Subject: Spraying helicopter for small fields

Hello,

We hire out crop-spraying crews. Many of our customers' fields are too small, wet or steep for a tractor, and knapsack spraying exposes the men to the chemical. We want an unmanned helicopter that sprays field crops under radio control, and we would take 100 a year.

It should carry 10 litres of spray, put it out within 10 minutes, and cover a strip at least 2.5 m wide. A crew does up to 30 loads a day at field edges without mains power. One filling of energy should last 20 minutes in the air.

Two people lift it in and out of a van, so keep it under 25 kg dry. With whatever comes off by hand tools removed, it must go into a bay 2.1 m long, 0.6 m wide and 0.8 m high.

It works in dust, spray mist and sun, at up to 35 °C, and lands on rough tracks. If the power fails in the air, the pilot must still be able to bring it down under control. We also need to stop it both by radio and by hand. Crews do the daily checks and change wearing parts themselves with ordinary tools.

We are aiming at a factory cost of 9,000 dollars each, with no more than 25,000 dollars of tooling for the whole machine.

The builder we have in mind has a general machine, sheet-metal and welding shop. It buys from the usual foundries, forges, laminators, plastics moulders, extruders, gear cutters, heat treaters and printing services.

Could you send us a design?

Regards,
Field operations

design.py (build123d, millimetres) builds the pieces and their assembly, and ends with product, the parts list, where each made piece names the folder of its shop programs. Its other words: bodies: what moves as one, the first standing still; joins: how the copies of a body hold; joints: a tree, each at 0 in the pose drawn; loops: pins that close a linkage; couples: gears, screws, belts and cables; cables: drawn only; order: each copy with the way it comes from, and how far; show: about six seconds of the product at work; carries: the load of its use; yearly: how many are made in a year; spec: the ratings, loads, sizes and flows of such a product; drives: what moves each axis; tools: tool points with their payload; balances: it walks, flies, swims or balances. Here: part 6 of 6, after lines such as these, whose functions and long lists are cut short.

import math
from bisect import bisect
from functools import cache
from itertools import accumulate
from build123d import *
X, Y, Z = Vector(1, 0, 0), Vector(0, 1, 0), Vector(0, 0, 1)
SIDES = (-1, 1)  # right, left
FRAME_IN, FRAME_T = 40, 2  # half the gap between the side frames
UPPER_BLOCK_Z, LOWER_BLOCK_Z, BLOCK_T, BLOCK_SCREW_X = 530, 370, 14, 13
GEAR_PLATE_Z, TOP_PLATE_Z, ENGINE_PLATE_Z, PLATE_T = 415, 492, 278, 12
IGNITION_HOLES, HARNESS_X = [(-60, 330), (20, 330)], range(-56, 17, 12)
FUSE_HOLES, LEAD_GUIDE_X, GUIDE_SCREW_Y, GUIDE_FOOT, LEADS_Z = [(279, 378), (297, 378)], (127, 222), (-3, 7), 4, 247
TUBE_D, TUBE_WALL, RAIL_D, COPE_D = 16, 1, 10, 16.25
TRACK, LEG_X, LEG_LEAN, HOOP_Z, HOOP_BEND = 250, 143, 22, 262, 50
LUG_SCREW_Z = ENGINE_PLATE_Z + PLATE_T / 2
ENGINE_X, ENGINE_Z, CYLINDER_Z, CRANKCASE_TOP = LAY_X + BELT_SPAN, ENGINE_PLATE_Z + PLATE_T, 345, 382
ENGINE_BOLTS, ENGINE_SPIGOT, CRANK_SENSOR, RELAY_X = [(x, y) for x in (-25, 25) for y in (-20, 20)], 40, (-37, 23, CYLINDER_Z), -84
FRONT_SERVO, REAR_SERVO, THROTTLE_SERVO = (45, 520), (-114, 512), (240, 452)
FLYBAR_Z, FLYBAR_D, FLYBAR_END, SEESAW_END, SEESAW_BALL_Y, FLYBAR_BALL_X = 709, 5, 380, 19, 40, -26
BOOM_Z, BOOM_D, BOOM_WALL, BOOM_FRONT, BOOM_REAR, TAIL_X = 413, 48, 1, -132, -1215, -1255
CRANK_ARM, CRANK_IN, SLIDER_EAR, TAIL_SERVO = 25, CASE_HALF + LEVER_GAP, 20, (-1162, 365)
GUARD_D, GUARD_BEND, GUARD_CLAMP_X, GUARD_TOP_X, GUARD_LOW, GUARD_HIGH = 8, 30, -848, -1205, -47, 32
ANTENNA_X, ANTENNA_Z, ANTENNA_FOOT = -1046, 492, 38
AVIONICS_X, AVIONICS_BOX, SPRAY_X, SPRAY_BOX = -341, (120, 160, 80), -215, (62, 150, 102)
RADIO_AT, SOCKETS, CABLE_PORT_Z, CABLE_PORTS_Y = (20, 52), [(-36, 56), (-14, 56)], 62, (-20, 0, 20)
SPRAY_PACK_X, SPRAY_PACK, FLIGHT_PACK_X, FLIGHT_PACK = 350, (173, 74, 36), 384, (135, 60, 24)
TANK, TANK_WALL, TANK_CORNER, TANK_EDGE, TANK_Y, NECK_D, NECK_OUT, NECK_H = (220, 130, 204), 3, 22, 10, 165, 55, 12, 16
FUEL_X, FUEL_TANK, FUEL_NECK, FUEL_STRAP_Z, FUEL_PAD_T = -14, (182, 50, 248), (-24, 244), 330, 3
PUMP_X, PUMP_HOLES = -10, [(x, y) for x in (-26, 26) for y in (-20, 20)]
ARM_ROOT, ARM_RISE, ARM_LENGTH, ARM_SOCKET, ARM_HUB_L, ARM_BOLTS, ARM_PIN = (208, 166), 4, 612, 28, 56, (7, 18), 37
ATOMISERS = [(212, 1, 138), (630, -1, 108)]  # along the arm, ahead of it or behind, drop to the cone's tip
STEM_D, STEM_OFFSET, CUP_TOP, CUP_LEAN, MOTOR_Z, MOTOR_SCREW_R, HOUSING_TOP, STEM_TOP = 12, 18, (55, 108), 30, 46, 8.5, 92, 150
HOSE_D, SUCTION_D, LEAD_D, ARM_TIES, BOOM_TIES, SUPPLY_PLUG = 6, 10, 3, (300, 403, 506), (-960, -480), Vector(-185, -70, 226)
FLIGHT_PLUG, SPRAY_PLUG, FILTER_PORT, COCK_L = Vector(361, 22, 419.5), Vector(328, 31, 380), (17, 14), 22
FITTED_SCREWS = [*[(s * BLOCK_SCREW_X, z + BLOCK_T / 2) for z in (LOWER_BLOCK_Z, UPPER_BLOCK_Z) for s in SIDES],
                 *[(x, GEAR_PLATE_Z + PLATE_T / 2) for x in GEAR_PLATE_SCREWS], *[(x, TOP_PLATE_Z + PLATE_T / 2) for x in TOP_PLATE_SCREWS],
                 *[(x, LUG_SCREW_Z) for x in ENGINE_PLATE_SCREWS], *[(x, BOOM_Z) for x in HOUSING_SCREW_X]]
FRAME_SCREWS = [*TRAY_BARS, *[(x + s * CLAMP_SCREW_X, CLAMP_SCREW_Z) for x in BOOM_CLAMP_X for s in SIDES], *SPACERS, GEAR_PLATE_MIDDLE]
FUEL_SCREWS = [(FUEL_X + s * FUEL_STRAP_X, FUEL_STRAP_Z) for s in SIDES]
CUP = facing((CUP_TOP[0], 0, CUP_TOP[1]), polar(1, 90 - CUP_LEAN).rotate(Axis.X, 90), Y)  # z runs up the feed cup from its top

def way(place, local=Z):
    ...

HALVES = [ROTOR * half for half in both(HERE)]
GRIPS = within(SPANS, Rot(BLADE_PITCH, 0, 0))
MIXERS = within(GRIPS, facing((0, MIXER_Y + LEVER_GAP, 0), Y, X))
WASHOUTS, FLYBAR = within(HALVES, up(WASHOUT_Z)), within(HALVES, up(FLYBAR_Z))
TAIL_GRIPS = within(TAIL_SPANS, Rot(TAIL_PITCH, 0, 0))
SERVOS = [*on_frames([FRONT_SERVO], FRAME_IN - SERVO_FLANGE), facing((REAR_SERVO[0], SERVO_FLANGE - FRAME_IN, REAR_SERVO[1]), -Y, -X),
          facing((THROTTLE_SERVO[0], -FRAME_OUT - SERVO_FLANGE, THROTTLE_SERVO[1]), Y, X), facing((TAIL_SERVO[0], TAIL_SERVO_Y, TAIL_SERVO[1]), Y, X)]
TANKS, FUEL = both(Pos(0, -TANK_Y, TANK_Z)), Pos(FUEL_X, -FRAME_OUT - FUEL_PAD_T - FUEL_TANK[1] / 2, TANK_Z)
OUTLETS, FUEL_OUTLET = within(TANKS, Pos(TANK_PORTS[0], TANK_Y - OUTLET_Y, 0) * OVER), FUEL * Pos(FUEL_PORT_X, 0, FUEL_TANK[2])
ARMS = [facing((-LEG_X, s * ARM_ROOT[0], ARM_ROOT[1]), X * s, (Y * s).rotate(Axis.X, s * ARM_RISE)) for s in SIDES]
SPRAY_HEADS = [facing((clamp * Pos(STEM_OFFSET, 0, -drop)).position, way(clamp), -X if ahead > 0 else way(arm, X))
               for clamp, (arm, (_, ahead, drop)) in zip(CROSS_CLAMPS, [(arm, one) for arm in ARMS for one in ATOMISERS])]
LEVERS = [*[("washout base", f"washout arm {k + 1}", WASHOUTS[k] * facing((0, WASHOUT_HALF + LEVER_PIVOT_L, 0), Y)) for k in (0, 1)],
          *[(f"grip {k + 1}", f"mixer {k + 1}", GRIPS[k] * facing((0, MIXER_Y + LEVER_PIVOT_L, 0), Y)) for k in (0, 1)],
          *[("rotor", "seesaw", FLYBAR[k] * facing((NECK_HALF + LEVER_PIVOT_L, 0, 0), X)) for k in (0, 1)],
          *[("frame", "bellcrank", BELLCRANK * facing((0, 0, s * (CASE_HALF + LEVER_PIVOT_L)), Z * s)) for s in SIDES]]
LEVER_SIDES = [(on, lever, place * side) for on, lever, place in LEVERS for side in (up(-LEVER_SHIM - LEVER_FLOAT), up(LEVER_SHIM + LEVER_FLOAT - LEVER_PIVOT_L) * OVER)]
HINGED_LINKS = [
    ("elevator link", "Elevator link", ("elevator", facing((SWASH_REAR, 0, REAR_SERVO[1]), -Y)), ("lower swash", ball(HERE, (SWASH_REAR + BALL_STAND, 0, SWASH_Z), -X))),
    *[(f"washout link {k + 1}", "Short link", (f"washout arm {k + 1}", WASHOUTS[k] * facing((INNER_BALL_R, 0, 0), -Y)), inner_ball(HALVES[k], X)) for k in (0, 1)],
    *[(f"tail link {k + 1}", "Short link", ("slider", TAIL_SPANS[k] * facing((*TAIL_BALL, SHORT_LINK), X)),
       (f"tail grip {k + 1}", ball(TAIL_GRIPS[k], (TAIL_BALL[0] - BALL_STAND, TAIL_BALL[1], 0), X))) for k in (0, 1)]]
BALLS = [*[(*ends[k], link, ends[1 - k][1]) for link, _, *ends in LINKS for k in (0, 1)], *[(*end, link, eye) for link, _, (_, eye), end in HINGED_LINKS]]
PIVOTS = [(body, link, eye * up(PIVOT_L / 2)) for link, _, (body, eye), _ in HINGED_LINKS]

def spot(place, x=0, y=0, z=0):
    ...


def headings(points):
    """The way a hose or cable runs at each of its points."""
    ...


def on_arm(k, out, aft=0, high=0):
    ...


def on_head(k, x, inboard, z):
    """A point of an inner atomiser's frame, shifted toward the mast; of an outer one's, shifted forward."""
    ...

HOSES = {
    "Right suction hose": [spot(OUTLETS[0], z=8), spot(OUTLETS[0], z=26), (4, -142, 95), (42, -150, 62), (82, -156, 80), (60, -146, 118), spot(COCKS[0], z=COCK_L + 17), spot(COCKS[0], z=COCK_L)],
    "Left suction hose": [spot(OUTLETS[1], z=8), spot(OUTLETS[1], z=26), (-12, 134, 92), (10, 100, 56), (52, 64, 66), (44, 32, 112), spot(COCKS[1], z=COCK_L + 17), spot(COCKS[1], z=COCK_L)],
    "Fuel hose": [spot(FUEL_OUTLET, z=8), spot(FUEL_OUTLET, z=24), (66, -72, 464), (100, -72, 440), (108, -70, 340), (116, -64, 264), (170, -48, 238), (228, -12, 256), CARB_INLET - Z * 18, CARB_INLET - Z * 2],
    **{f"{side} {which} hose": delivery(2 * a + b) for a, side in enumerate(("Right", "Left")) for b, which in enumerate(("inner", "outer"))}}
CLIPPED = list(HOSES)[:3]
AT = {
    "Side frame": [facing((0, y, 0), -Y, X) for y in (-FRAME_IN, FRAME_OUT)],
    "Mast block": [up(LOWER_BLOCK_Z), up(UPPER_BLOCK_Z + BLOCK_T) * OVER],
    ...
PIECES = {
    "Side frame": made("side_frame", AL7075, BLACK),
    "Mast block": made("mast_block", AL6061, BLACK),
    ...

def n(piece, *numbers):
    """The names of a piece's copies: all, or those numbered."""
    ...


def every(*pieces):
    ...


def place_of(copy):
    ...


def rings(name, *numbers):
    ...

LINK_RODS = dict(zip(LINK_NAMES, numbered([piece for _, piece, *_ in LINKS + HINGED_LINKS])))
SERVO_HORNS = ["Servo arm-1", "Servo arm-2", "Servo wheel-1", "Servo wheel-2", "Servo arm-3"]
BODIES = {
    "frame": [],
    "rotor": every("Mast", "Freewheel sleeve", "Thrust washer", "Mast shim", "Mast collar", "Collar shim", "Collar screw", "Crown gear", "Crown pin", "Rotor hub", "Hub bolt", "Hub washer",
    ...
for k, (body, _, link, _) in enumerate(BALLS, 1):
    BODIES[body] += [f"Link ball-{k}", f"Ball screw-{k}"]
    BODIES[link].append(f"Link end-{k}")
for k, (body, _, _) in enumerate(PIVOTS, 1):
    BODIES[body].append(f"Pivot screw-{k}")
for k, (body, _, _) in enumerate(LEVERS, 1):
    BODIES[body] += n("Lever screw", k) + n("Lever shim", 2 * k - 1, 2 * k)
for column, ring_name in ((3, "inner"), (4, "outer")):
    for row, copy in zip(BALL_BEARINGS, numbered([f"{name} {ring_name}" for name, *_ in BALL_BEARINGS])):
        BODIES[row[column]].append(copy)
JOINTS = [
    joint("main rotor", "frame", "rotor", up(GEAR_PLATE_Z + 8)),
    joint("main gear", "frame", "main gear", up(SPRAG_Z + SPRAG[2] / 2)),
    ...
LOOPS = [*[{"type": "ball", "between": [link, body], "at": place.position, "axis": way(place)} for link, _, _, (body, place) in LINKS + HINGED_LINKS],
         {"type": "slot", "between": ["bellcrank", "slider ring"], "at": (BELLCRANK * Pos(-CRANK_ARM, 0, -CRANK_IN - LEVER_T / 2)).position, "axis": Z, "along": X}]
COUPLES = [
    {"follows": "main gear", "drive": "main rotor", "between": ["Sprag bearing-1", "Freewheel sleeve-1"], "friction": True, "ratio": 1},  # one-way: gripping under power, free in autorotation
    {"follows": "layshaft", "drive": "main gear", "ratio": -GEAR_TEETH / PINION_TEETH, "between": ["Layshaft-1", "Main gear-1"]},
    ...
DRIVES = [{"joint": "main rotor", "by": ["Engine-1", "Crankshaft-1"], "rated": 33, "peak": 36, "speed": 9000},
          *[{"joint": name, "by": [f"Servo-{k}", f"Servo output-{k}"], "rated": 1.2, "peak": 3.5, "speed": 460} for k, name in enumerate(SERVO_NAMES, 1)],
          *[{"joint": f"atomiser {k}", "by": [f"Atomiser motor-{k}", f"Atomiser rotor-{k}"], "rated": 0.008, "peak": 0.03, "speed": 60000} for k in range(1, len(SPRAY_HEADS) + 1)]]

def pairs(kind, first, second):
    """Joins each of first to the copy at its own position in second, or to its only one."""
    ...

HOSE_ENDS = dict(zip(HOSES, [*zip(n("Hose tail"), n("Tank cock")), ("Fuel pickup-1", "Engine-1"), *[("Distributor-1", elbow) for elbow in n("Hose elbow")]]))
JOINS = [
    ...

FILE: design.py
    *pairs("press", n("Tube plug", 1, 2, 3, 4), n("Skid")), *pairs("press", n("Tube plug", 5, 6), n("Spray arm")),
    # Outer rings in their seats
    *pairs("press", n("Mast bearing outer"), ["Mast block-1", "Gear plate-1", "Mast block-2"]), *pairs("press", n("Drive bearing outer"), ["Gear plate-1", "Top plate-1", "Top plate-1"]),
    *pairs("press", every("Pinion bearing outer", "Input bearing outer", "Idler bearing outer"), every("Pinion housing", "Tail case", "Idler")),
    *pairs("press", n("Tube bearing outer"), n("Bearing carrier")), *pairs("press", n("Tail shaft bearing outer", 1), n("Case cover")),
    *pairs("press", n("Lever bearing outer"), every("Washout arm", "Mixer") + 2 * n("Seesaw") + 2 * n("Bellcrank")),
    *pairs("press", n("Grip bearing outer"), n("Blade grip")), *pairs("press", n("Tail grip bearing outer"), n("Tail grip")), *pairs("press", n("Flybar bearing outer"), n("Seesaw")),
    *pairs("press", n("Pilot bearing outer"), n("Clutch shoe")),
    # Other pressed pieces
    *pairs("press", n("Drive bearing inner", 1) + n("Pilot bearing inner"), every("Layshaft", "Clutch shaft")),
    *pairs("press", n("Root bush"), n("Blade grip")), *pairs("press", n("Tail root bush"), n("Tail grip")), *pairs("press", n("Cover pin"), n("Tail case")), *pairs("press", n("Coupling pin"), n("Tube coupling")),
    *pairs("press", n("Swash race"), n("Swash inner")), *pairs("press", every("Slider bearing inner", "Slider yoke"), n("Slider sleeve")),
    *pairs("press", n("Sprag bearing"), n("Gear hub")), *pairs("press", n("Damper") + n("Guide pin"), n("Rotor hub")), *pairs("press", n("Elevator bush"), n("Side frame")),
    *pairs("press", n("Tail pin"), every("Tail input gear", "Tail pinion", "Tail output gear", "Tail hub") + 2 * n("Slider ring")), *pairs("press", n("Carrier ring"), n("Boom")), *pairs("press", n("Carrier ring"), n("Bearing carrier")),
    *pairs("press", n("Atomiser disc"), n("Atomiser rotor")), *pairs("press", n("Stem bung"), n("Atomiser cap")), *pairs("press", n("Shaft key"), every("Crankshaft", "Layshaft")),
    *pairs("press", every("Crown pin", "Clutch shaft"), every("Crown gear", "Clutch bell")),
    # The inserts are knurled and melted in
    *pairs("press", n("Metering insert"), n("Atomiser body")), *pairs("press", n("Elbow insert"), n("Atomiser body")),
    # Slit clamps
    *pairs("clamp", every("Boom clamp", "Strut clamp", "Servo clamp", "Guard clamp", "Guard top clamp", "Antenna clamp"), n("Boom")), ["Guard top clamp-1", "Tail guard-1", "clamp"], *pairs("clamp", n("Cross clamp"), n("Spray arm")),
    # Retaining compound
    *pairs("glue", every("Tube bearing inner", "Tube coupling"), n("Drive tube")), *pairs("glue", n("Slider bearing outer"), n("Slider ring")),
    *pairs("glue", rings("Swash bearing") + n("Tail shaft bearing outer", 2), every("Swash inner", "Swash outer", "Tail case")), ["Tail spacer-1", "Tail shaft-1", "glue"],
    # Epoxy, solvent cement, sealant and self-adhesive foam
    *pairs("glue", every("Clutch liner", "Canopy left", "Fuel pad"), every("Clutch bell", "Canopy right") + n("Side frame", 1)),
    *pairs("glue", every("Seam tape", "Right heat shield", "Seam tape", "Left heat shield"), every("Canopy right", "Canopy left")),
    *pairs("glue", n("Tank pad"), n("Tank strap")), *pairs("glue", n("Data socket"), n("Avionics box")), *pairs("glue", n("Breather"), n("Spray box")),
    # The thick hoses are pushed over their tails and clipped; the thin ones are held by the collets of push-in sockets
    *[[f"{name}-1", end, "press"] for name, ends in HOSE_ENDS.items() for end in ends], *pairs("clamp", n("Hose clip"), every(*CLIPPED)),
    # Ties and straps
    *pairs("tie", n("Arm tie"), n("Spray arm")), *pairs("tie", n("Boom tie"), n("Boom")),
    *[[strap, other, "tie"] for strap in n("Pack strap") for other in every("Nose tray", "Spray battery", "Flight battery")],
    # Spin welds
    *pairs("weld", every("Hose tail", "Fuel pickup", "Tank neck", "Fuel neck"), 2 * every("Tank", "Fuel tank")), *pairs("weld", n("Level sensor"), n("Tank"))]


# ---------------------------------------------------------------- order of assembly

def put(copies, toward=None, travel=60, **more):
    return [{"put": copies, **({"from": Vector(toward), "travel": travel} if toward else {}), **more}]


def axial(copies, travel=30, local=Z):
    """Copies that go in along an axis of their own; those that come from one way share a step."""
    ways = {}
    for copy in copies:
        ways.setdefault(tuple(round(v, 4) + 0 for v in way(place_of(copy), local)), []).append(copy)
    return [step for toward, names in ways.items() for step in put(names, toward, travel)]


def group(name, steps, toward=None, travel=60, **more):
    """Built aside, then put in as one."""
    return [{"group": name, "steps": steps}, *put([f"@{name}"], toward, travel, **more)]


def fit(name, k, side=1, travel=30):
    """A bearing, from the side that its own z points to or from the other."""
    return put(rings(name, k), way(AT[f"{name} inner"][k - 1]) * side, travel)


def left_screws(*points):
    """The left frame's screws at these places."""
    return axial([f"Frame screw-{len(FRAME_SCREWS) + 1 + (FRAME_SCREWS + FUEL_SCREWS).index(p)}" for p in points], 15)


def screws_at(z):
    """The left frame's fitted screws at this height."""
    return axial([f"Fitted screw-{k}" for k, p in enumerate(FITTED_SCREWS, len(FITTED_SCREWS) + 1) if p[1] == z], 15)


def balls_of(link):
    return [k for k, row in enumerate(BALLS, 1) if row[2] == link]


def link_group(link, toward, travel=40):
    ends = [step for k in balls_of(link) for step in put([f"Link end-{k}", f"Link ball-{k}"], way(AT["Link end"][k - 1], -X), 12)]
    return group(link, put([LINK_RODS[link]]) + ends, toward, travel)


def ball_screws(*links):
    return axial(n("Ball screw", *[k for link in links for k in balls_of(link)]), 17)


def linked(link, toward, travel=40):
    return link_group(link, toward, travel) + ball_screws(link)


def pivot(moves):
    return axial([f"{screw}-{k}" for screw, rows in (("Pivot screw", PIVOTS), ("Lever screw", LEVERS)) for k, row in enumerate(rows, 1) if row[1] == moves], 14)


def raced(lever):
    """A lever's bearings, and its shims, which grease holds on them."""
    return [step for k, row in enumerate(LEVER_SIDES, 1) if row[1] == lever for step in fit("Lever bearing", k, 1, 4) + axial(n("Lever shim", k), 3)]


def hinged(link):
    eye = next(row[2][1] for row in HINGED_LINKS if row[0] == link)
    return link_group(link, way(eye), 15) + pivot(link)


def servo(k):
    out = way(SERVOS[k - 1])
    return (put([f"Servo-{k}", f"Servo output-{k}"], out if k == 5 else -out, 45) + (put([f"Nut plate-{k}"], -out, 35) if k < 5 else []) + axial(n("Servo screw", *range(4 * k - 3, 4 * k + 1)), 12)
            + put([SERVO_HORNS[k - 1]], out, 8) + axial(n("Wheel screw", k), 8))


def main_grip(k):
    out = way(GRIPS[k - 1], X)
    inside = (put(n("Blade grip", k)) + fit("Grip bearing", 2 * k - 1, -1) + put([f"Thrust race-{k}", f"Thrust cage-{k}"], out, 75) + put(n("Spindle shim", 2 * k), out, 70) + fit("Grip bearing", 2 * k, 1, 65)
              + axial(n("Pitch arm", k), 20, Y) + axial(n("Pitch arm screw", 2 * k - 1, 2 * k))
              + group(f"mixer {k}", put(n("Mixer", k)) + raced(f"mixer {k}"), way(MIXERS[k - 1]), 20) + pivot(f"mixer {k}"))
    return put(n("Spindle shim", 2 * k - 1), out, 45) + group(f"grip {k}", inside, out, 90) + put(n("Spindle washer", k), out, 60) + put(n("Spindle bolt", k), out, 70) + axial(n("Root bush", 2 * k - 1, 2 * k), 14)


def washout_arm(k):
    arm = f"washout arm {k}"
    return group(arm, put(n("Washout arm", k)) + raced(arm), way(WASHOUTS[k - 1], Y), 20) + pivot(arm) + hinged(f"washout link {k}")


def tail_grip(k):
    out = way(TAIL_GRIPS[k - 1], X)
    inside = put(n("Tail grip", k)) + fit("Tail grip bearing", 2 * k - 1, 1, 45) + fit("Tail grip bearing", 2 * k, 1, 40) + put(n("Tail thrust shim", k), out, 35) + put([f"Tail thrust race-{k}", f"Tail thrust cage-{k}"], out, 35)
    return group(f"tail grip {k}", inside, out, 25) + put(n("Tail grip washer", k), out, 35) + put(n("Tail grip screw", k), out, 40) + axial(n("Tail root bush", 2 * k - 1, 2 * k), 10)


def atomiser(k):
    top, along_arm = way(SPRAY_HEADS[k - 1]), way(ARMS[(k - 1) // 2], X)
    inside = (put(n("Atomiser body", k)) + axial(n("Metering ring", k), 14) + axial(n("Metering insert", k) + n("Elbow insert", k), 10)
              + put([f"Atomiser motor-{k}", f"Atomiser rotor-{k}"], top, 85) + axial(n("Motor screw", 2 * k - 1, 2 * k)) + put(n("Atomiser cap", k), top, 40)
              + axial(n("Atomiser screw", 2 * k - 1, 2 * k), 12) + put(n("Atomiser disc", k), -top, 20) + axial(n("Metering screw", k), 16) + axial(n("Hose elbow", k), 12)
              + put(n("Cross clamp", k), top, 60) + axial(n("Cross clamp screw", k), 10) + put(n("Stem bung", k), top, 12))
    return group(f"atomiser {k}", inside, along_arm, ARM_SOCKET + ARM_LENGTH + 30 - ATOMISERS[(k - 1) % 2][0]) + axial(n("Cross clamp bolt", k), 22)


AIRFRAME_STEPS = [
    *put(n("Side frame", 2)), *axial(n("Elevator bush", 2)), *put(n("Harness block"), -Y), *put(n("Ignition"), Y), *axial(n("Ignition screw")), *put(n("Fuse block"), -Y), *axial(n("Fuse block screw")),
    *group("engine", [*put(n("Engine plate")), *put(every("Engine", "Crankshaft", "Throttle lever"), Z), *axial(n("Engine bolt")), *put(n("Lead guide"), -Z), *axial(n("Guide screw")),
                      *put(n("Crank sensor"), -X, 16), *put(n("Baffle"), Z, 90), *axial(n("Shaft key", 1), 10, X), *put(n("Fan"), Z),
                      *put(n("Fan washer"), Z), *put(n("Fan screw"), Z), *put(n("Shroud"), Z, 70), *axial(n("Shroud screw"), 50),
                      *group("clutch shoe", put(n("Clutch shoe")) + fit("Pilot bearing", 1), Z), *axial(n("Shoe screw"))], -Y, 200), *screws_at(LUG_SCREW_Z),
    *group("lower block", put(n("Mast block", 1)) + fit("Mast bearing", 1), -Y), *screws_at(LOWER_BLOCK_Z + BLOCK_T / 2), *put(n("Crown gear"), Z),
    *group("pinion housing", [*put(n("Pinion housing")), *fit("Pinion bearing", 1), *fit("Pinion bearing", 2), *put(n("Pinion shaft"), -X), *put(n("Tail pinion"), X, 30), *axial(n("Tail pin", 2), 20, -Z)], Z),
    *screws_at(BOOM_Z),
    *group("gear plate", put(n("Gear plate")) + fit("Mast bearing", 2) + fit("Drive bearing", 1) + put(n("Speed sensor"), -Z), -Y, 90), *screws_at(GEAR_PLATE_Z + PLATE_T / 2), *put(n("Mast shim"), Z), *put(n("Thrust washer"), Z),
    *group("main gear", [*put(n("Gear hub")), *put(n("Sprag bearing"), -Z), *put(n("Main gear"), -Z), *axial(n("Gear screw")), *put(n("Gear magnet"), -Z), *put(n("Freewheel sleeve"), Z)], -Y, 150),
    *put(n("Mast"), Z, 200), *axial(n("Crown pin"), 40, -Z), *axial(n("Hub bolt", 2), 38), *axial(n("Hub washer", 2), 10), *axial(n("Hub nut", 2), 10), *put(n("Collar shim"), Z, 200), *put(n("Mast collar"), Z, 200),
    *group("upper block", put(n("Mast block", 2)) + fit("Mast bearing", 3, -1), Z, 140), *screws_at(UPPER_BLOCK_Z + BLOCK_T / 2), *axial(n("Collar screw"), 10),
    *group("layshaft", put(n("Layshaft")) + axial(n("Shaft key", 2), 10, X), Z),
    *group("clutch bell", [*put(n("Clutch bell")), *put(n("Clutch liner"), -Z), *put(n("Clutch shaft"), -Z, 70), *put(n("Bell pulley"), Z), *axial(n("Pulley screw"), 40)], Z, 40),
    *put(n("Belt"), Z, 90), *put(n("Pulley"), Z, 90), *put(n("Shaft shim"), Z),
    *group("top plate", [*put(n("Top plate")), *fit("Drive bearing", 2, -1), *fit("Drive bearing", 3, -1),
                         *group("idler", [*put(n("Idler")), *fit("Idler bearing", 1), *fit("Idler bearing", 2), *put(n("Idler stud"), Z), *axial(n("Idler washer")), *axial(n("Idler screw"))], -Z),
                         *put(n("Stud washer"), Z), *put(n("Stud nut"), Z)], path=[Z * 0.4, Z * 5.8, Y * -90]), *screws_at(TOP_PLATE_Z + PLATE_T / 2), *servo(2),
    *put(every("Frame spacer", "Tray bar", "Boom clamp"), -Y), *left_screws(*FRAME_SCREWS, *FUEL_SCREWS),
    *group("right frame", put(n("Side frame", 1)) + servo(1) + servo(3) + servo(4) + axial(n("Elevator bush", 1)), -Y, 160),
    *axial(n("Fitted screw", *range(1, len(FITTED_SCREWS) + 1)), 15), *axial(n("Frame screw", *range(1, len(FRAME_SCREWS) + 1)), 15),
    *axial(n("Canopy post")), *linked("throttle rod", Z, 160), *put(every("Right muffler", "Left muffler"), X, 30), *axial(n("Muffler screw"), 65),
    *group("landing gear", [*put(n("Hoop", 1)), *put(n("Rail"), X), *put(n("Hoop", 2), X), *put(n("Skid"), -Z), *put(n("Frame lug"), Z), *axial(n("Arm lug"), 30, X), *axial(n("Tube plug", 1, 2, 3, 4))], -Z),
    *axial(n("Lug screw"), 20)]
TAIL_STEPS = [
    *group("boom", [
        *put(n("Boom")),
        *group("drive tube", [*put(n("Drive tube")),
                              *[step for k in (3, 2, 1) for step in group(f"carrier {k}", put(n("Bearing carrier", k)) + fit("Tube bearing", k, -1) + put(n("Carrier ring", k), X, 15), X, 800)],
                              *axial(n("Tube coupling")), *axial(n("Coupling pin"), 15)], -X, 1150),
        *put(n("Strut clamp"), -X, 600),
        *[step for copy in ("Guard clamp-1", "Antenna clamp-1", "Servo clamp-2", "Servo clamp-1", "Guard top clamp-1") for step in put([copy], -X, 400)],
        *group("tail case", [*put(n("Tail case")), *fit("Input bearing", 1, 1, 60), *put(n("Input spacer"), X), *fit("Input bearing", 2, 1, 60), *axial(n("Retainer screw"), 40), *fit("Tail shaft bearing", 2, -1),
                             *put(n("Tail input gear"), path=[X * -1.2, Y * -50]), *put(n("Input shaft"), X, 80), *axial(n("Tail pin", 1), 40, -Z),
                             *group("tail shaft", put(n("Tail shaft")) + put(n("Tail output gear"), -Y, 30) + axial(n("Tail pin", 3), 20) + put(n("Tail spacer"), Y, 100), -Y, 120), *axial(n("Cover pin")),
                             *group("case cover", put(n("Case cover")) + fit("Tail shaft bearing", 1, -1), -Y), *axial(n("Cover screw")), *axial(n("Grease plug"), 20)], -X),
        *axial(n("Case screw"))], -X, 450),
    *axial(n("Boom screw"), 14), *axial(n("Boom clamp screw"), 22), *axial(n("Boom strut")), *axial(n("Strut screw"), 20), *put(n("Tail guard"), -X, 40), *axial(n("Pinch screw")), *axial(n("Guard screw")), *put(n("Compass"), Z), *put(n("Antenna post"), Z), *put(n("Antenna"), Z), *servo(5),
    *group("slider", [*put(n("Slider sleeve")), *group("slider ring", put(n("Slider ring")) + fit("Slider bearing", 1) + fit("Slider bearing", 2) + axial(n("Tail pin", 5, 6), 20), Y), *put(n("Slider yoke"), Y),
                      *hinged("tail link 1"), *hinged("tail link 2"), *group("bellcrank", put(n("Bellcrank")) + raced("bellcrank"), X, 40)], Y, 90),
    *pivot("bellcrank"), *linked("tail rod", Y - Z, 20),
    *group("tail hub", put(n("Tail hub")) + tail_grip(1) + tail_grip(2), Y, 30), *axial(n("Tail pin", 4), 20), *ball_screws("tail link 1", "tail link 2"),
    *axial(n("Tail blade"), 30, X), *axial(n("Tail blade bolt")), *axial(n("Tail blade nut"), 10)]
HEAD_STEPS = [
    *group("elevator arm", put(n("Elevator arm")) + hinged("elevator link"), Z), *put(n("Elevator shaft"), -Y, 110), *put(n("Elevator clip"), -X, 15), *put(n("Elevator lever"), -Y, 20), *axial(n("Elevator screw"), 8),
    *linked("elevator rod 1", -Y), *linked("elevator rod 2", -Y),
    *group("swashplate", [*put(n("Swash outer")), *fit("Swash bearing", 1), *group("upper swash", put(n("Swash inner")) + put(every("Swash race", "Swash ball"), Z), Z)], Z, 100),
    *ball_screws("elevator link"), *linked("swash link 1", -Y), *linked("swash link 2", Y),
    *group("washout", put(n("Washout base")) + washout_arm(1) + washout_arm(2), Z, 90),
    *ball_screws("washout link 1", "washout link 2"),
    *group("hub", [*put(n("Rotor hub")), *put(n("Guide pin"), -Z), *axial(n("Damper")), *axial(n("Spindle"), 120),
                   *group("seesaw", put(n("Seesaw")) + fit("Flybar bearing", 1) + fit("Flybar bearing", 2) + raced("seesaw"), Z), *pivot("seesaw"), *axial(n("Flybar"), 420),
                   *axial(n("Flybar arm"), FLYBAR_END), *axial(n("Flybar arm screw")), *axial(n("Paddle nut"), 50, -Z),
                   *[step for k in (1, 2) for step in group(f"paddle {k}", put(n("Paddle", k)) + axial(n("Paddle insert", k), 25), way(FLYBAR[k - 1], Y), 50)], *put(n("Head cap"), Z), *put(n("Cap screw"), Z)], Z),
    *axial(n("Hub bolt", 1), 38), *axial(n("Hub washer", 1), 10), *axial(n("Hub nut", 1), 10),
    *[step for k in (1, 2) for step in linked(f"flybar rod {k}", way(HALVES[k - 1], -X), 25)], *main_grip(1), *main_grip(2),
    *[step for k in (1, 2) for rod in ("pitch", "seesaw") for step in linked(f"{rod} rod {k}", way(HALVES[k - 1], Y), 25)]]
EQUIPMENT_STEPS = [
    *group("boxes", [
        *put(n("Box tray")), *put(n("Isolator"), Z), *axial(n("Isolator screw", 1, 2, 3, 4)), *put(n("Avionics box"), Z), *axial(n("Isolator screw", 5, 6, 7, 8), 90),
        *put(n("Spray box"), Z), *axial(n("Spray box screw"), 110), *axial(n("Lock nut", 5, 6)), *put(every("Spray board", "Autopilot"), Z, 110), *axial(n("Board screw"), 110),
        *axial(n("Radio"), 14, -Z), *axial(every("Data socket", "Breather"), 20), *axial(n("Stop switch"), 28, -Z), *axial(n("Switch nut"), 26), *axial(n("Cable grommet"), 10),
        *put(every("Avionics gasket", "Spray gasket"), Z), *put(every("Avionics lid", "Spray lid"), Z), *axial(n("Lid screw"))], -Z, 130),
    *put(n("Nose tray"), X, 70), *axial(n("Nose tray screw"), 14), *put(every("Spray battery", "Flight battery"), X, 180), *put(n("Pack strap"), in_place="tied"),
    *axial(n("Box tray screw")), *axial(n("Aerial")),
    *put(n("Tank tray"), path=[Z * 22, Y * -500]), *axial(n("Rail screw")),
    *group("pump", put(n("Pump")) + axial(every("Filter", "Distributor")) + axial(n("Tank cock"), 10), -Z), *axial(n("Pump screw"), 12),
    *put(n("Fuel pad"), -Y), *group("fuel tank", put(n("Fuel tank")) + axial(n("Fuel pickup"), FUEL_TANK[2]) + axial(n("Fuel neck")), -Y), *put(n("Fuel strap"), -Y), *axial(n("Fuel strap screw")),
    *[step for k, s in enumerate(SIDES, 1) for step in group(f"tank {k}", put(n("Tank", k)) + axial([f"Hose tail-{k}", f"Level sensor-{k}", f"Tank neck-{k}"]), path=[Z * 5, Vector(0, 5 * s, 18), Y * 200 * s])],
    *[step for k in (1, 2) for step in group(f"strap {k}", put(n("Tank strap", k)) + put(n("Tank pad", k), -Z), Z, 200)], *axial(n("Strap screw")), *axial(n("Lock nut", 1, 2, 3, 4)), *axial(every("Fuel cap", "Tank cap")),
    *axial(n("Arm hub"), 40, X), *axial(n("Spray arm"), 40, X), *axial(n("Arm bolt"), 32), *axial(n("Lock nut", *range(7, 13)), 10), *[step for k in range(1, 5) for step in atomiser(k)], *axial(n("Tube plug", 5, 6), 12),
    *[step for k, name in enumerate(HOSES, 1) for step in (group(name.lower(), put(n(name)) + axial(n("Hose clip", 2 * k - 1, 2 * k), 8, -Z), in_place="threaded") if name in CLIPPED else put(n(name), in_place="threaded"))],
    *put(every("Arm tie", "Boom tie"), in_place="tied"), *put(n("Supply plug", 1, 3), -Z), *put(n("Supply plug", 2), Z),
    *group("canopy", [*put(n("Canopy right")), *put(n("Right heat shield"), Y), *put(n("Seam tape"), Y), *group("left canopy", put(n("Canopy left")) + put(n("Left heat shield"), -Y), Y),
                      *axial(n("Canopy grommet"))], path=[Vector(50, 0, 35), X * 400]), *axial(n("Canopy screw")),
    *axial(n("Main blade"), 50, X), *axial(n("Blade bolt"), 55), *axial(n("Blade nut"), 15)]
ORDER = AIRFRAME_STEPS + TAIL_STEPS + HEAD_STEPS + EQUIPMENT_STEPS


# ---------------------------------------------------------------- cables, for the most part

def cable(d, *points, finish="black rubber"):
    points = [Vector(p) for p in points]
    return {"d": d, "finish": finish, "through": [["frame", p, heading] for p, heading in zip(points, headings(points))]}


def branch(socket, side, *points):
    """A lead from the harness block's top (1) or bottom (-1)."""
    x, y, z = HARNESS_X[socket], FRAME_IN - 10, IGNITION_HOLES[0][1]
    return cable(LEAD_D, (x, y, z + 7 * side), (x, y, z + 18 * side), *points)


def loom(socket, y, *points):
    """From a box, under the rear hoop to the harness block."""
    x, z = HARNESS_X[socket], IGNITION_HOLES[0][1]
    return cable(5, *points, (-225, y, 246), (-143, y, 243), (x - 45, y / 2 - 12, 275), (x - 8, -8, 322), (x, 14, z), (x, 24, z))


def avionics_drop(y):
    """Out of the avionics box and down through the tray."""
    return [(-292, y, 363), (-276, y, 361), (-257, y, 336), (-262, y, 272)]


def spray_drop(s):
    """Out of the spray box and down through the tray."""
    return [(-226, s * 44, 358), (-246, s * 45, 359), (-262, s * 45, 354), (-271, s * 43, 332), (-266, s * 40, 272)]


def guided(y):
    """Through the two lead guides, under the front hoop."""
    return [(x, y, LEADS_Z) for x in (LEAD_GUIDE_X[1] + 8, LEAD_GUIDE_X[1] - 8, LEAD_GUIDE_X[0] + 8, LEAD_GUIDE_X[0] - 8)]


def behind(plug, *reach):
    return [plug - X * x for x in (6, *reach)]


def atomiser_lead(k):
    arm, s, head = k // 2, SIDES[k // 2], SPRAY_HEADS[k]
    run = [(HARNESS_X[k] - 22, 22, 262), (-128, s * 40 + 12, 226 - 5 * (k % 2)), (-160, s * 130, 212 - 5 * (k % 2)), on_arm(arm, 50, 14 - 18 * (k % 2), 44 - 14 * (k % 2))]
    if k % 2:
        run += [on_arm(arm, 130, 0, 17), on_arm(arm, ATOMISERS[0][0], -4, 19), *[on_arm(arm, out, 0, TUBE_D / 2 + HOSE_D + LEAD_D / 2) for out in ARM_TIES], on_arm(arm, 530, 0, 16), on_arm(arm, 580, 8, 40), on_head(k, -14, 0, 178)]
    else:
        run += [on_head(k, -8, 70, 184), on_head(k, -3, 20, 182)]
    return branch(k, -1, *run, spot(head, z=STEM_TOP + 12), spot(head, z=STEM_TOP + 2), spot(head, z=MOTOR_Z + 38))


UNDER_BOOM = BOOM_Z - (BOOM_D + LEAD_D) / 2
PLUG_TOPS = [(ENGINE_X, s * 141, CYLINDER_Z + 5.5) for s in SIDES]
# Supply rails; each lead holds both poles and its signal cores, and each pack has its own fuse and, beside it, a plug for changing and charging
#   7.4 V, 15 A: flight battery, stop switch 1, autopilot. The autopilot feeds and commands the radio (5 V, 0.5 A), GNSS antenna and compass (5 V, by the two data sockets),
#       the tail servo (2.5 A, by the tail lead) and, by the flight loom and the harness block, the three swash servos and the throttle servo (2.5 A each), the Hall sensor (5 V),
#       the coil of the starter's relay (0.3 A) and the ignition (0.8 A), which it cuts on command or on loss of signal. The crank sensor times the ignition, by a lead of its own.
#       The switch cuts servos, starter and ignition by hand.
#   11.1 V, 60 A for seconds: spray battery, 60 A fuse in the fuse block, the relay's contacts, starter.
#   11.1 V, 10 A: spray battery, 10 A fuse in the fuse block, the plug by the rear hoop, stop switch 2, spray board. By the spray loom and the harness block its three MOSFETs switch
#       the pump (3 A) and two pairs of atomisers (1 A each), and it reads the two level sensors (5 V); the autopilot commands it.
CABLES = [
    cable(5, (FLIGHT_PACK_X, FLIGHT_PLUG.Y, FLIGHT_PLUG.Z), FLIGHT_PLUG + X * 6, finish="red rubber"),
    cable(5, *behind(FLIGHT_PLUG, 16, 33), (292, 25, 421), (266, 30, 400), (262, 31, 350), (260, 31, 285), (250, 31, 256), *guided(31), (0, 34, 252), (-LEG_X, 32, 245), (-225, 24, 250),
          *avionics_drop(20)[::-1], (-318, 24, 362), (-333, 44, 362), (-333, 59.5, 362), finish="red rubber"),
    cable(4, (-349, 59.5, 362), (-349, 50, 362), (-364, 6, 358), (-371.5, -16, 338), (-371.5, -17.5, 322), finish="red rubber"),
    cable(6, (SPRAY_PACK_X, SPRAY_PLUG.Y, SPRAY_PLUG.Z), SPRAY_PLUG + X * 6, finish="red rubber"),
    cable(6, *behind(SPRAY_PLUG, SPRAY_PLUG.X - FUSE_HOLES[1][0] - 7), finish="red rubber"),
    cable(4.5, (284, 30, 368), (283, 30, 354), (273, 28, 326), (268, 26, 290), (252, 25.5, 256), *guided(25.5), (40, -6, 248), (-110, -30, 232), *[SUPPLY_PLUG + X * x for x in (32, 16, 6)], finish="red rubber"),
    cable(4.5, *behind(SUPPLY_PLUG, 16, 32), (-248, -58, 238), *spray_drop(-1)[::-1], (-208, -20, 348), (-207, 36, 336), (-207, 54.5, 336), finish="red rubber"),
    cable(4, (-223, 54.5, 336), (-224, 46, 335), (-228, 33, 318), (-230, 34, 302), (-230, 34, 285.6), finish="red rubber"),
    cable(6, (297, 31, 368), (296, 31, 354), (282, 22, 326), (272, 20, 290), (254, 19, 255), *guided(19.5), (76, 14, 250), (46, 6, 274), (70, 0, 301), (ENGINE_X + RELAY_X, 0, 302), finish="red rubber"),
    cable(LEAD_D, (-364.5, -17.5, 322), (-364.5, -17.5, 332), (-340, -6, 358), (-292, 0, 362), (-276, 0, 362), (-252, 0, 359), (-240, 0, 359), (-216, -14, 346), (-199, -32, 310), (-199, -32, 285.6)),
    cable(LEAD_D, (-343.5, -17.5, 322), (-343.5, -17.5, 332), (-332, -38, 351), (-321, -56, 352), (-321, -63.5, 352)),
    *[cable(LEAD_D, (x, -17.5, 322), (x, -17.5, 332), (x - 4, -38, 353), (AVIONICS_X + at, -60, 356), (AVIONICS_X + at, -68.5, 356)) for x, (at, _) in zip((-357.5, -350.5), SOCKETS)],
    loom(0, -20, (-329.5, -17.5, 322), (-329.5, -17.5, 338), (-316, -19, 358), *avionics_drop(-20)), loom(1, 14, (-199, 12, 285.6), (-199, 12, 310), (-204, 28, 346), *spray_drop(1)),
    cable(LEAD_D, (-336.5, -17.5, 322), (-336.5, -17.5, 334), (-360, -6, 364), (-392, 0, 362), (-408, 0, 362), (-447, 0, 367), (BOOM_TIES[1] + 14, 0, UNDER_BOOM - 1), (BOOM_TIES[1], 0, UNDER_BOOM), (BOOM_TIES[1] - 30, 0, UNDER_BOOM - 1), (-600, 0, 372), (-700, 4, 363), (-800, 14, 370),
          (GUARD_CLAMP_X, 16, 375), (BOOM_TIES[0], 0, UNDER_BOOM), (ANTENNA_X, 14, 379), (-1100, -14, 372), (-1122, -32, 365), (TAIL_SERVO[0] + 30, -34, 365)),
    cable(4, (ANTENNA_X - 10, -8, ANTENNA_Z), (ANTENNA_X - 10, -8, 480), (-1040, -24, 440), (-1005, -28, 416), (-960, -12, 446), (-900, 27, 428), (GUARD_CLAMP_X, 33, 420), (-790, 16, 442), (-693, 0, 470),
          (-570, -18, 438), (-470, -44, 417), (-436, -52, 410), (-412, -88, 372), (-390, -102, 358), (AVIONICS_X + SOCKETS[0][0], -90, 356), (AVIONICS_X + SOCKETS[0][0], -79, 356)),

    cable(LEAD_D, (ANTENNA_X + 36, 0, 447), (ANTENNA_X + 44, 0, 447), (-960, 16, 440), (-900, 28, 420), (GUARD_CLAMP_X, 33, 415), (-790, 19, 438), (-693, 4, 468), (-570, -15, 441), (-470, -42, 421), (-436, -51, 415),
          (-405, -90, 378), (-368, -104, 360), (AVIONICS_X + SOCKETS[1][0], -90, 356), (AVIONICS_X + SOCKETS[1][0], -79, 356)),
    branch(0, 1, (-84, 24, 380), (-92, 20, 450), (-120, 16, 498), (-134, 0, 512), (-134, -10.5, 512)),
    branch(1, 1, (-80, 30, 382), (-84, 30, 450), (-50, 26, 484), (0, 18, 500), (24, 17, 519), (FRONT_SERVO[0] - 10, 16, FRONT_SERVO[1])),
    branch(2, 1, (-78, 18, 380), (-82, 16, 450), (-50, -8, 482), (0, -18, 500), (24, -17, 519), (FRONT_SERVO[0] - 10, -16, FRONT_SERVO[1])),
    branch(3, 1, (-40, 16, 362), (-80, -20, 392), (-80, -22, 455), (-52, -32, 484), (-36, -48, 486), (40, -54, 486), (138, -58, 480), (205, -64, 456), (220, -66, 452), (THROTTLE_SERVO[0] - 10, -66, THROTTLE_SERVO[1])),
    branch(4, 1, (2, 12, 358), (30, -4, 340), (66, 0, 318), (ENGINE_X + RELAY_X, 0, 316)),
    branch(5, 1, (4, 42, 358), (4, 54, 360), (4, 65, 352)),
    cable(LEAD_D, *[spot(AT["Crank sensor"][0], z=z) for z in (-12, -24)], (72, 26, 354), (52, 41, 354), (34, 54, 360), (6, 58, 374), (-10, 58, 366), (-12, 58, 352)),
    branch(6, 1, (30, 16, 362), (50, -16, 382), spot(AT["Speed sensor"][0], z=-20), spot(AT["Speed sensor"][0], z=-12)),
    cable(5, (13, 56, 342), (32, 56, 342), (75, 60, 385), (104, 62, 470), (145, 52, 535), (188, 0, 548), (198, -58, 515), (194, -84, 450), (188, -104, 424), (180, -136, 408), Vector(PLUG_TOPS[0]) + Z * 14, PLUG_TOPS[0]),
    cable(5, (13, 60, 330), (26, 60, 330), (85, 76, 370), (128, 92, 424), (162, 126, 422), Vector(PLUG_TOPS[1]) + Z * 24, PLUG_TOPS[1]),
    *[atomiser_lead(k) for k in range(len(SPRAY_HEADS))],
    branch(4, -1, (-55, 26, 230), (-78, 26, 166), (-76, 80, 140), (-55, 128, 122), (-40, 140, 140), (-40, 140, 152)),
    branch(5, -1, (48, 26, 230), (62, 25, 166), (48, 27, 132), (24, 30, 126), (PUMP_X + 23, 30, 126)),
    branch(6, -1, (70, 0, 230), (82, -15, 166), (88, -70, 148), (60, -140, 124), (41, -141, 140), (40, -140, 152))]


def swash(right, left, rear):
    """Servo angles, positive where the swashplate rises."""
    return {"right servo": -right, "left servo": left, "rear servo": rear}


def flying(turns, seconds, spray=0, **moves):
    return {"move": {"main rotor": 360 * turns, **moves, **{f"atomiser {k}": 360 * spray for k in range(1, len(SPRAY_HEADS) + 1)}}, "seconds": seconds, "steady": True}


SHOW = [flying(0.5, 2, **swash(30, 30, 30), **{"throttle servo": 35, "tail servo": -18}),  # lift-off
        flying(1, 2, 1, **swash(0, 0, 28), **{"throttle servo": 20, "tail servo": 0}),  # forward, spraying
        flying(1.5, 2, 2, **swash(0, -26, -12), **{"throttle servo": -10, "tail servo": 18})]  # the turn at the field's end
TANK_MIDDLES = [spot(tank, z=TANK[2] / 2) for tank in TANKS]

product = {
    "name": "Crop-spraying unmanned helicopter",
    "yearly": 100,
    "pieces": PIECES, "bodies": BODIES, "joints": JOINTS, "loops": LOOPS, "couples": COUPLES, "drives": DRIVES, "joins": JOINS, "order": ORDER, "cables": CABLES, "show": SHOW,
    "balances": True,
    "tools": [{"on": tank, "at": at, "payload_kg": 5} for tank, at in zip(n("Tank"), TANK_MIDDLES)],
    "carries": [{"on": [tank], "newtons": 50} for tank in n("Tank")],
    "spec": {"grams": 23100,
             "size": [None, None, 725], "volts": 11.1, "hot": {muffler: 300 for muffler in every("Right muffler", "Left muffler")},
             "flows": [{"of": "water", "bar": 2, "in": spot(OUTLETS[0], z=2), "out": spot(SPRAY_HEADS[0] * CUP, z=-66), "bore": 0.9}]}}
